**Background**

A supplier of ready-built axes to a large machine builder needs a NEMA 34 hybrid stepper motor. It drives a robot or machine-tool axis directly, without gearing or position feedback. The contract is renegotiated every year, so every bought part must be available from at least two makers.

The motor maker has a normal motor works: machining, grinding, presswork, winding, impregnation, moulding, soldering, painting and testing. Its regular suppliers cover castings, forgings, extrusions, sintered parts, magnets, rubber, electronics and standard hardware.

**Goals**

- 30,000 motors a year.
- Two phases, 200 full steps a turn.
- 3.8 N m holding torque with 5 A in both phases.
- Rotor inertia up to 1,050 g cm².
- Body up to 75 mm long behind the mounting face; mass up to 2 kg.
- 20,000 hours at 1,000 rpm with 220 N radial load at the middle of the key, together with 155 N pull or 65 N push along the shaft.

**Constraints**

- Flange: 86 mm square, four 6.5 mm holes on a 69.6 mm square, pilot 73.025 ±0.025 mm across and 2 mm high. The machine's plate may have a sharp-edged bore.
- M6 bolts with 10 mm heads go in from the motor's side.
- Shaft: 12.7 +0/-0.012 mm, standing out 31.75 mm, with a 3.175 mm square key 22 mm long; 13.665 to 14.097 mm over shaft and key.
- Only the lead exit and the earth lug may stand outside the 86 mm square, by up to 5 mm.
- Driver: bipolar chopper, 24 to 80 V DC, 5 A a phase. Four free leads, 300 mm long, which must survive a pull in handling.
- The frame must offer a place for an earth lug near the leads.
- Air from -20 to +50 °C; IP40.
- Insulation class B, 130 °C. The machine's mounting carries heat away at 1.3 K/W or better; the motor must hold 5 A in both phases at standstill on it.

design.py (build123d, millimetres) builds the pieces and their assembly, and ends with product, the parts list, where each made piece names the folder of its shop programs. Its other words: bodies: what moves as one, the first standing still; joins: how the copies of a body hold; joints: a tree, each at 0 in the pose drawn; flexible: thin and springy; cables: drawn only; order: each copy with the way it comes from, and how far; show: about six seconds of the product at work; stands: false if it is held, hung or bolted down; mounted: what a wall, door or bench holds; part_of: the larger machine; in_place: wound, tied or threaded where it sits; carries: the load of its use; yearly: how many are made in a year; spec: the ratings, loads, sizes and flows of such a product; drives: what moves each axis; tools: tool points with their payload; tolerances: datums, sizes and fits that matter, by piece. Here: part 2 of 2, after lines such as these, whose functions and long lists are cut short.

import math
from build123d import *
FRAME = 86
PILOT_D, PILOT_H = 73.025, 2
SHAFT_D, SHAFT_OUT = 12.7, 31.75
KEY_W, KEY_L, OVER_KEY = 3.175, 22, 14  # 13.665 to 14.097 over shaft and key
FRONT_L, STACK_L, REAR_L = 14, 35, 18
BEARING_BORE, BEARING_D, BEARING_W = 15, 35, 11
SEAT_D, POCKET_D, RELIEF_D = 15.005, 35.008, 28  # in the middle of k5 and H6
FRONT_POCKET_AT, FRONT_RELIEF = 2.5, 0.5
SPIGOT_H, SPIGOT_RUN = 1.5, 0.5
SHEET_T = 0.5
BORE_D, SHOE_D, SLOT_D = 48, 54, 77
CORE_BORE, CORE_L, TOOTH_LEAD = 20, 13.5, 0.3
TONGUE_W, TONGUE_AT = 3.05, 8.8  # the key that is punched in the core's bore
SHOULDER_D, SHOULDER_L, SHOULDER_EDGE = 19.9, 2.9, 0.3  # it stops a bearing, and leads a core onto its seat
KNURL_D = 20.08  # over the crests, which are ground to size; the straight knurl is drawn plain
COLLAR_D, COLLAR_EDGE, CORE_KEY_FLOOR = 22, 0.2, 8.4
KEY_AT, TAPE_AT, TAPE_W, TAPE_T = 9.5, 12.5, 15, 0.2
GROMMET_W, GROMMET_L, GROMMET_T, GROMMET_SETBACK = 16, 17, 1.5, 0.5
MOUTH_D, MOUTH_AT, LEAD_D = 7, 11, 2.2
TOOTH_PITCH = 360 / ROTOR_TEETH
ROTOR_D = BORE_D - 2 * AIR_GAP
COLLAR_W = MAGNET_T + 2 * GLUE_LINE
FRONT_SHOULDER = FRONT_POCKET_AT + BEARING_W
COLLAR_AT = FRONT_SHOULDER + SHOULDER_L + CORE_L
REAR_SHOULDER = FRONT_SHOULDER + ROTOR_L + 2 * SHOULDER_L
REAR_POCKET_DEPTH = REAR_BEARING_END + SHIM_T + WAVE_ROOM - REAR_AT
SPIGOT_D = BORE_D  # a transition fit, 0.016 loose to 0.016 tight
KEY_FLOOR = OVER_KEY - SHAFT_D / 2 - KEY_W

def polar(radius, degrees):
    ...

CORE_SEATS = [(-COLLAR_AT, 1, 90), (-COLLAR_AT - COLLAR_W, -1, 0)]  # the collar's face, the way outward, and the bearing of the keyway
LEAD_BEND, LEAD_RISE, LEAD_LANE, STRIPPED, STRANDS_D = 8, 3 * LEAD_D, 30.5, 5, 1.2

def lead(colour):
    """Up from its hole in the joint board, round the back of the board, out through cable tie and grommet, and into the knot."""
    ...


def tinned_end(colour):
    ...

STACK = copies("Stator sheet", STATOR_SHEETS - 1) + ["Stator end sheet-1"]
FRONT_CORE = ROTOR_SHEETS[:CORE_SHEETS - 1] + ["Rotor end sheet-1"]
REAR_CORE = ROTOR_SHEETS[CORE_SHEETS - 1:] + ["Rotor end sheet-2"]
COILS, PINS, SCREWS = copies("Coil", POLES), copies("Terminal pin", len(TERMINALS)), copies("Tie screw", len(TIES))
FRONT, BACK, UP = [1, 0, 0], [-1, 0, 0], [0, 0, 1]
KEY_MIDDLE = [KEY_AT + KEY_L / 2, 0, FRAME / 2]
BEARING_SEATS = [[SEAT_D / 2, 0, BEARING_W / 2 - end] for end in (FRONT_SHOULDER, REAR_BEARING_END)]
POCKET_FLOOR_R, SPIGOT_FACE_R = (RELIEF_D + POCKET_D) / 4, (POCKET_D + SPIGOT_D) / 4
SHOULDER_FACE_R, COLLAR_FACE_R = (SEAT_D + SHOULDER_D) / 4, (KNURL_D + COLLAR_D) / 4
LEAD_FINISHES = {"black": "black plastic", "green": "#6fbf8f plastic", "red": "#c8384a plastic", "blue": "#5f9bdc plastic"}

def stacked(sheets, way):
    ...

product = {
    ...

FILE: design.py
    "tools": [{"on": "Shaft-1", "at": KEY_MIDDLE, "payload_kg": 22.4}],
    # Supply: the machine's bipolar chopper driver, 24 to 80 V DC, one H-bridge of 5 A for each phase; its stop circuit cuts that driver.
    # Phase A: black to J1.1, through coils 4, 6, 8 and 2, J1.2 to green. Phase B: red to J1.3, through coils 7, 5, 3 and 1, J1.4 to blue.
    # Leads are 18 AWG, UL3266. There is no brake, encoder or sensor. The machine earths the frame by the bare flange, or by a lug on an M3 x 4 screw beside the grommet.
    # Insulation is class B, 130 C. The rated current needs a mounting that sinks heat at 1.3 K/W or better (aluminium, 250 x 250 x 6): with 6.6 K/W
    # from each varnished coil to the iron, the copper then stays at 121 C in air of 50 C. Without such a mounting the driver is set to 4 A.
    "cables": [*[{"d": LEAD_D, "finish": finish, "through": lead(colour)} for colour, finish in LEAD_FINISHES.items()],
               *[{"d": STRANDS_D, "finish": "tin", "through": tinned_end(colour)} for colour in LEAD_FINISHES]],
    "order": [
        {"group": "stator", "steps": [
            # The die counts the sheets to height, 35 +-0.25, and the stack is honed square to its faces and painted whole; each sheet is listed so by itself
            *stacked(STACK, FRONT),
            {"put": ["Insulator-1"], "from": FRONT, "travel": 25},
            {"put": ["Insulator-2"], "from": BACK, "travel": 25},
            {"put": PINS, "from": BACK, "travel": 8},
            # The winder ties each end off on its terminal; the wraps are stripped and soldered through the wall's windows.
            *[{"put": [coil], "in_place": "wound"} for coil in COILS],
            # With the terminals capped, varnish is trickled in and baked: it fills the gaps between wire, liner and iron. The bore is wiped and lacquered.
            # The board comes with its four leads, soldered and clipped on the bench; the terminals are then soldered from behind.
            {"put": ["Joint board-1"], "from": BACK, "travel": 8},
            # The leads are tied, and the grommet is threaded down them.
            {"put": ["Cable tie-1"], "in_place": "tied"},
            {"put": ["Grommet-1"], "from": UP, "travel": 10}]},
        # The die counts each core to height, 13.5 +-0.25.
        {"group": "rear core", "steps": stacked(REAR_CORE, BACK)},
        {"group": "front core", "steps": stacked(FRONT_CORE, FRONT)},
        {"group": "rotor", "steps": [
            {"put": ["Shaft-1"]},
            # Each core comes from its own end, end sheet outward, and is pressed up to the collar. Its tongue lets it on in one position only,
            # half a pitch from the other core; the press tool's pins, in the fixture holes, take out the tongue's play.
            {"put": ["@front core"], "from": FRONT, "travel": 65},
            {"put": ["Magnet ring-1"], "from": BACK, "travel": 38},
            {"put": ["@rear core"], "from": BACK, "travel": 35},
            # The teeth are ground here, between the shaft's centres, and lacquered; they are listed so sheet by sheet
            {"put": ["Bearing inner ring-1", "Bearing outer ring-1"], "from": FRONT, "travel": 50},
            {"put": ["Bearing inner ring-2", "Bearing outer ring-2"], "from": BACK, "travel": 18}]},
        {"put": ["Rear bell-1"]},
        {"put": ["Insulating ring-1"], "from": FRONT, "travel": 22},
        {"put": ["Wave washer-1"], "from": FRONT, "travel": 20},
        # Stack, pockets and the rotor's length over its bearings are gauged, and the shim is picked that leaves the washer 1.1 to 1.2: 90 to 95 N.
        {"put": ["Shim-1"], "from": FRONT, "travel": 20},
        {"put": ["@stator"], "from": FRONT, "travel": 22},
        {"put": ["@rotor"], "from": FRONT, "travel": 62},
        {"put": ["Front bell-1"], "from": FRONT, "travel": 52},
        {"put": SCREWS, "from": FRONT, "travel": 60},
        # The magnet is magnetised now, in the closed motor.
        {"put": ["Key-1"], "from": UP, "travel": 6},
        {"put": ["Key tape-1"], "in_place": "wound"},
    ],
    "show": [*[{"move": {"shaft": 90 * n}, "seconds": 0.6} for n in (1, 2, 3, 4)],
             {"move": {"shaft": 1080}, "seconds": 2, "steady": True}, {"move": {"shaft": 0}, "seconds": 2.5}],
    # Air gap: 0.084 is free between the lacquered faces. With every band at its limit and all to one side, the rotor stands 0.077 off centre:
    # spigot 0.008, pocket's position 0.010, its play 0.0135, its growth at 100 C 0.013, run-out of a normal bearing's rings 0.015 and of the teeth 0.005,
    # stack's faces (square to the bore within 0.03) 0.002, and 0.010 of yield under the rated side load and the magnet's pull.
    # Cores: 0.03 to 0.13 tight on the knurl's crests. Their outer faces run 0.9 and 1.0 from the spigots, and 0.3 at the limits.
    "tolerances": {
        **{sheet: {"general": "ISO 2768-fH", "features": [{"at": [*polar(BORE_D / 2, TOOTH_PITCH / 2), SHEET_T / 2], "size": "JS6"}]} for sheet in ("Stator sheet", "Stator end sheet")},
        **{sheet: {"general": "ISO 2768-fH", "datums": [[-CORE_BORE / 2 - 1, 0, 0], [-CORE_BORE / 2, 0, SHEET_T / 2]],
                   "features": [{"at": [ROTOR_D / 2, 0, (SHEET_T - TOOTH_LEAD) / 2], "size": "js6", "position": 0.01},
                                {"at": [-CORE_BORE / 2, 0, SHEET_T / 2], "size": "JS10"}]} for sheet in ("Rotor sheet", "Rotor end sheet")},
        "Front bell": {"general": "ISO 2768-mK", "datums": [[FRAME / 2 - 1, 0, -FRONT_L], [SPIGOT_D / 2, 0, -FRONT_L - SPIGOT_H / 2]],
                       "features": [{"at": [SPIGOT_D / 2, 0, -FRONT_L - SPIGOT_H / 2], "size": "js6"},
                                    {"at": [POCKET_D / 2, 0, -FRONT_L / 2], "size": "JS6", "position": 0.02, "ra": 0.8},
                                    {"at": [PILOT_D / 2, 0, PILOT_H / 2], "size": [-0.025, 0.025], "position": 0.075},
                                    {"at": [POCKET_FLOOR_R, 0, -FRONT_POCKET_AT], "place": 0.05}, {"at": [SPIGOT_FACE_R, 0, -FRONT_L - SPIGOT_H], "place": 0.05},
                                    {"at": [FRAME / 2 - 1, 0, 0], "place": 0.1}]},
        "Rear bell": {"general": "ISO 2768-mK", "datums": [[FRAME / 2 - 1, 0, 0], [SPIGOT_D / 2, 0, SPIGOT_H / 2]],
                      "features": [{"at": [SPIGOT_D / 2, 0, SPIGOT_H / 2], "size": "js6"},
                                   {"at": [POCKET_D / 2, 0, -BEARING_W / 2], "size": "JS6", "position": 0.02, "ra": 0.8},
                                   {"at": [POCKET_FLOOR_R, 0, -REAR_POCKET_DEPTH], "place": 0.05}, {"at": [SPIGOT_FACE_R, 0, SPIGOT_H], "place": 0.05}]},
        "Shaft": {"general": "ISO 2768-mK", "datums": [[-SHOULDER_FACE_R, 0, -FRONT_SHOULDER], *BEARING_SEATS],
                  "features": [{"at": [SHAFT_D / 2, 0, SHAFT_OUT / 2], "size": [-0.012, 0], "position": 0.025, "ra": 0.8},
                               {"at": [0, KEY_FLOOR + KEY_W / 4, KEY_AT], "size": [-0.025, 0.025]}, {"at": [0, KEY_FLOOR, KEY_AT + KEY_L / 2], "place": 0.05},  # the keyseat's width and floor
                               *[{"at": seat, "size": "js5", "ra": 0.4} for seat in BEARING_SEATS],
                               *[{"at": [-KNURL_D / 2, 0, face + way * CORE_L / 2], "size": "js7"} for face, way, _ in CORE_SEATS],
                               *[{"at": [-SHOULDER_D / 2, 0, face + way * (CORE_L + SHOULDER_L / 2)], "size": "js9"} for face, way, _ in CORE_SEATS],
                               *[{"at": list(Vector(TONGUE_AT, side * KEY_W / 2, face + way * CORE_L / 2).rotate(Axis.Z, bearing)), "place": 0.025}
                                 for face, way, bearing in CORE_SEATS for side in (1, -1)],
                               {"at": [-COLLAR_D / 2, 0, -COLLAR_AT - COLLAR_W / 2], "size": "js10"},
                               *[{"at": [-COLLAR_FACE_R, 0, face], "place": 0.05} for face, _, _ in CORE_SEATS],
                               {"at": [-SHOULDER_FACE_R, 0, -REAR_SHOULDER], "place": 0.05}, {"at": [-SHAFT_D / 4, 0, SHAFT_OUT], "place": 0.1}]},
    },
    "stands": False, "mounted": ["Front bell-1"], "part_of": "robot or machine-tool axis",
    "carries": [{"on": ["Shaft-1"], "newtons": 220}],
    # The volts are the driver's supply; the watts are the cold copper loss at standstill
    "spec": {"grams": 1780, "size": [FRONT_L + STACK_L + REAR_L + SHAFT_OUT, FRAME, FRAME + GROMMET_T], "mates": [["Front bell-1", "NEMA 34"]],
             "volts": 48, "watts": 24, "ip": 40, "celsius": [-20, 50], "rpm": 1000,
             "loads": [{"on": "Shaft-1", "newtons": 220, "way": [0, 0, -1], "at": KEY_MIDDLE}, {"on": "Shaft-1", "newtons": 155, "way": FRONT, "at": KEY_MIDDLE},
                       {"on": "Shaft-1", "newtons": 65, "way": BACK, "at": KEY_MIDDLE}, {"joint": "shaft", "newton_metres": 3.8}]},
}
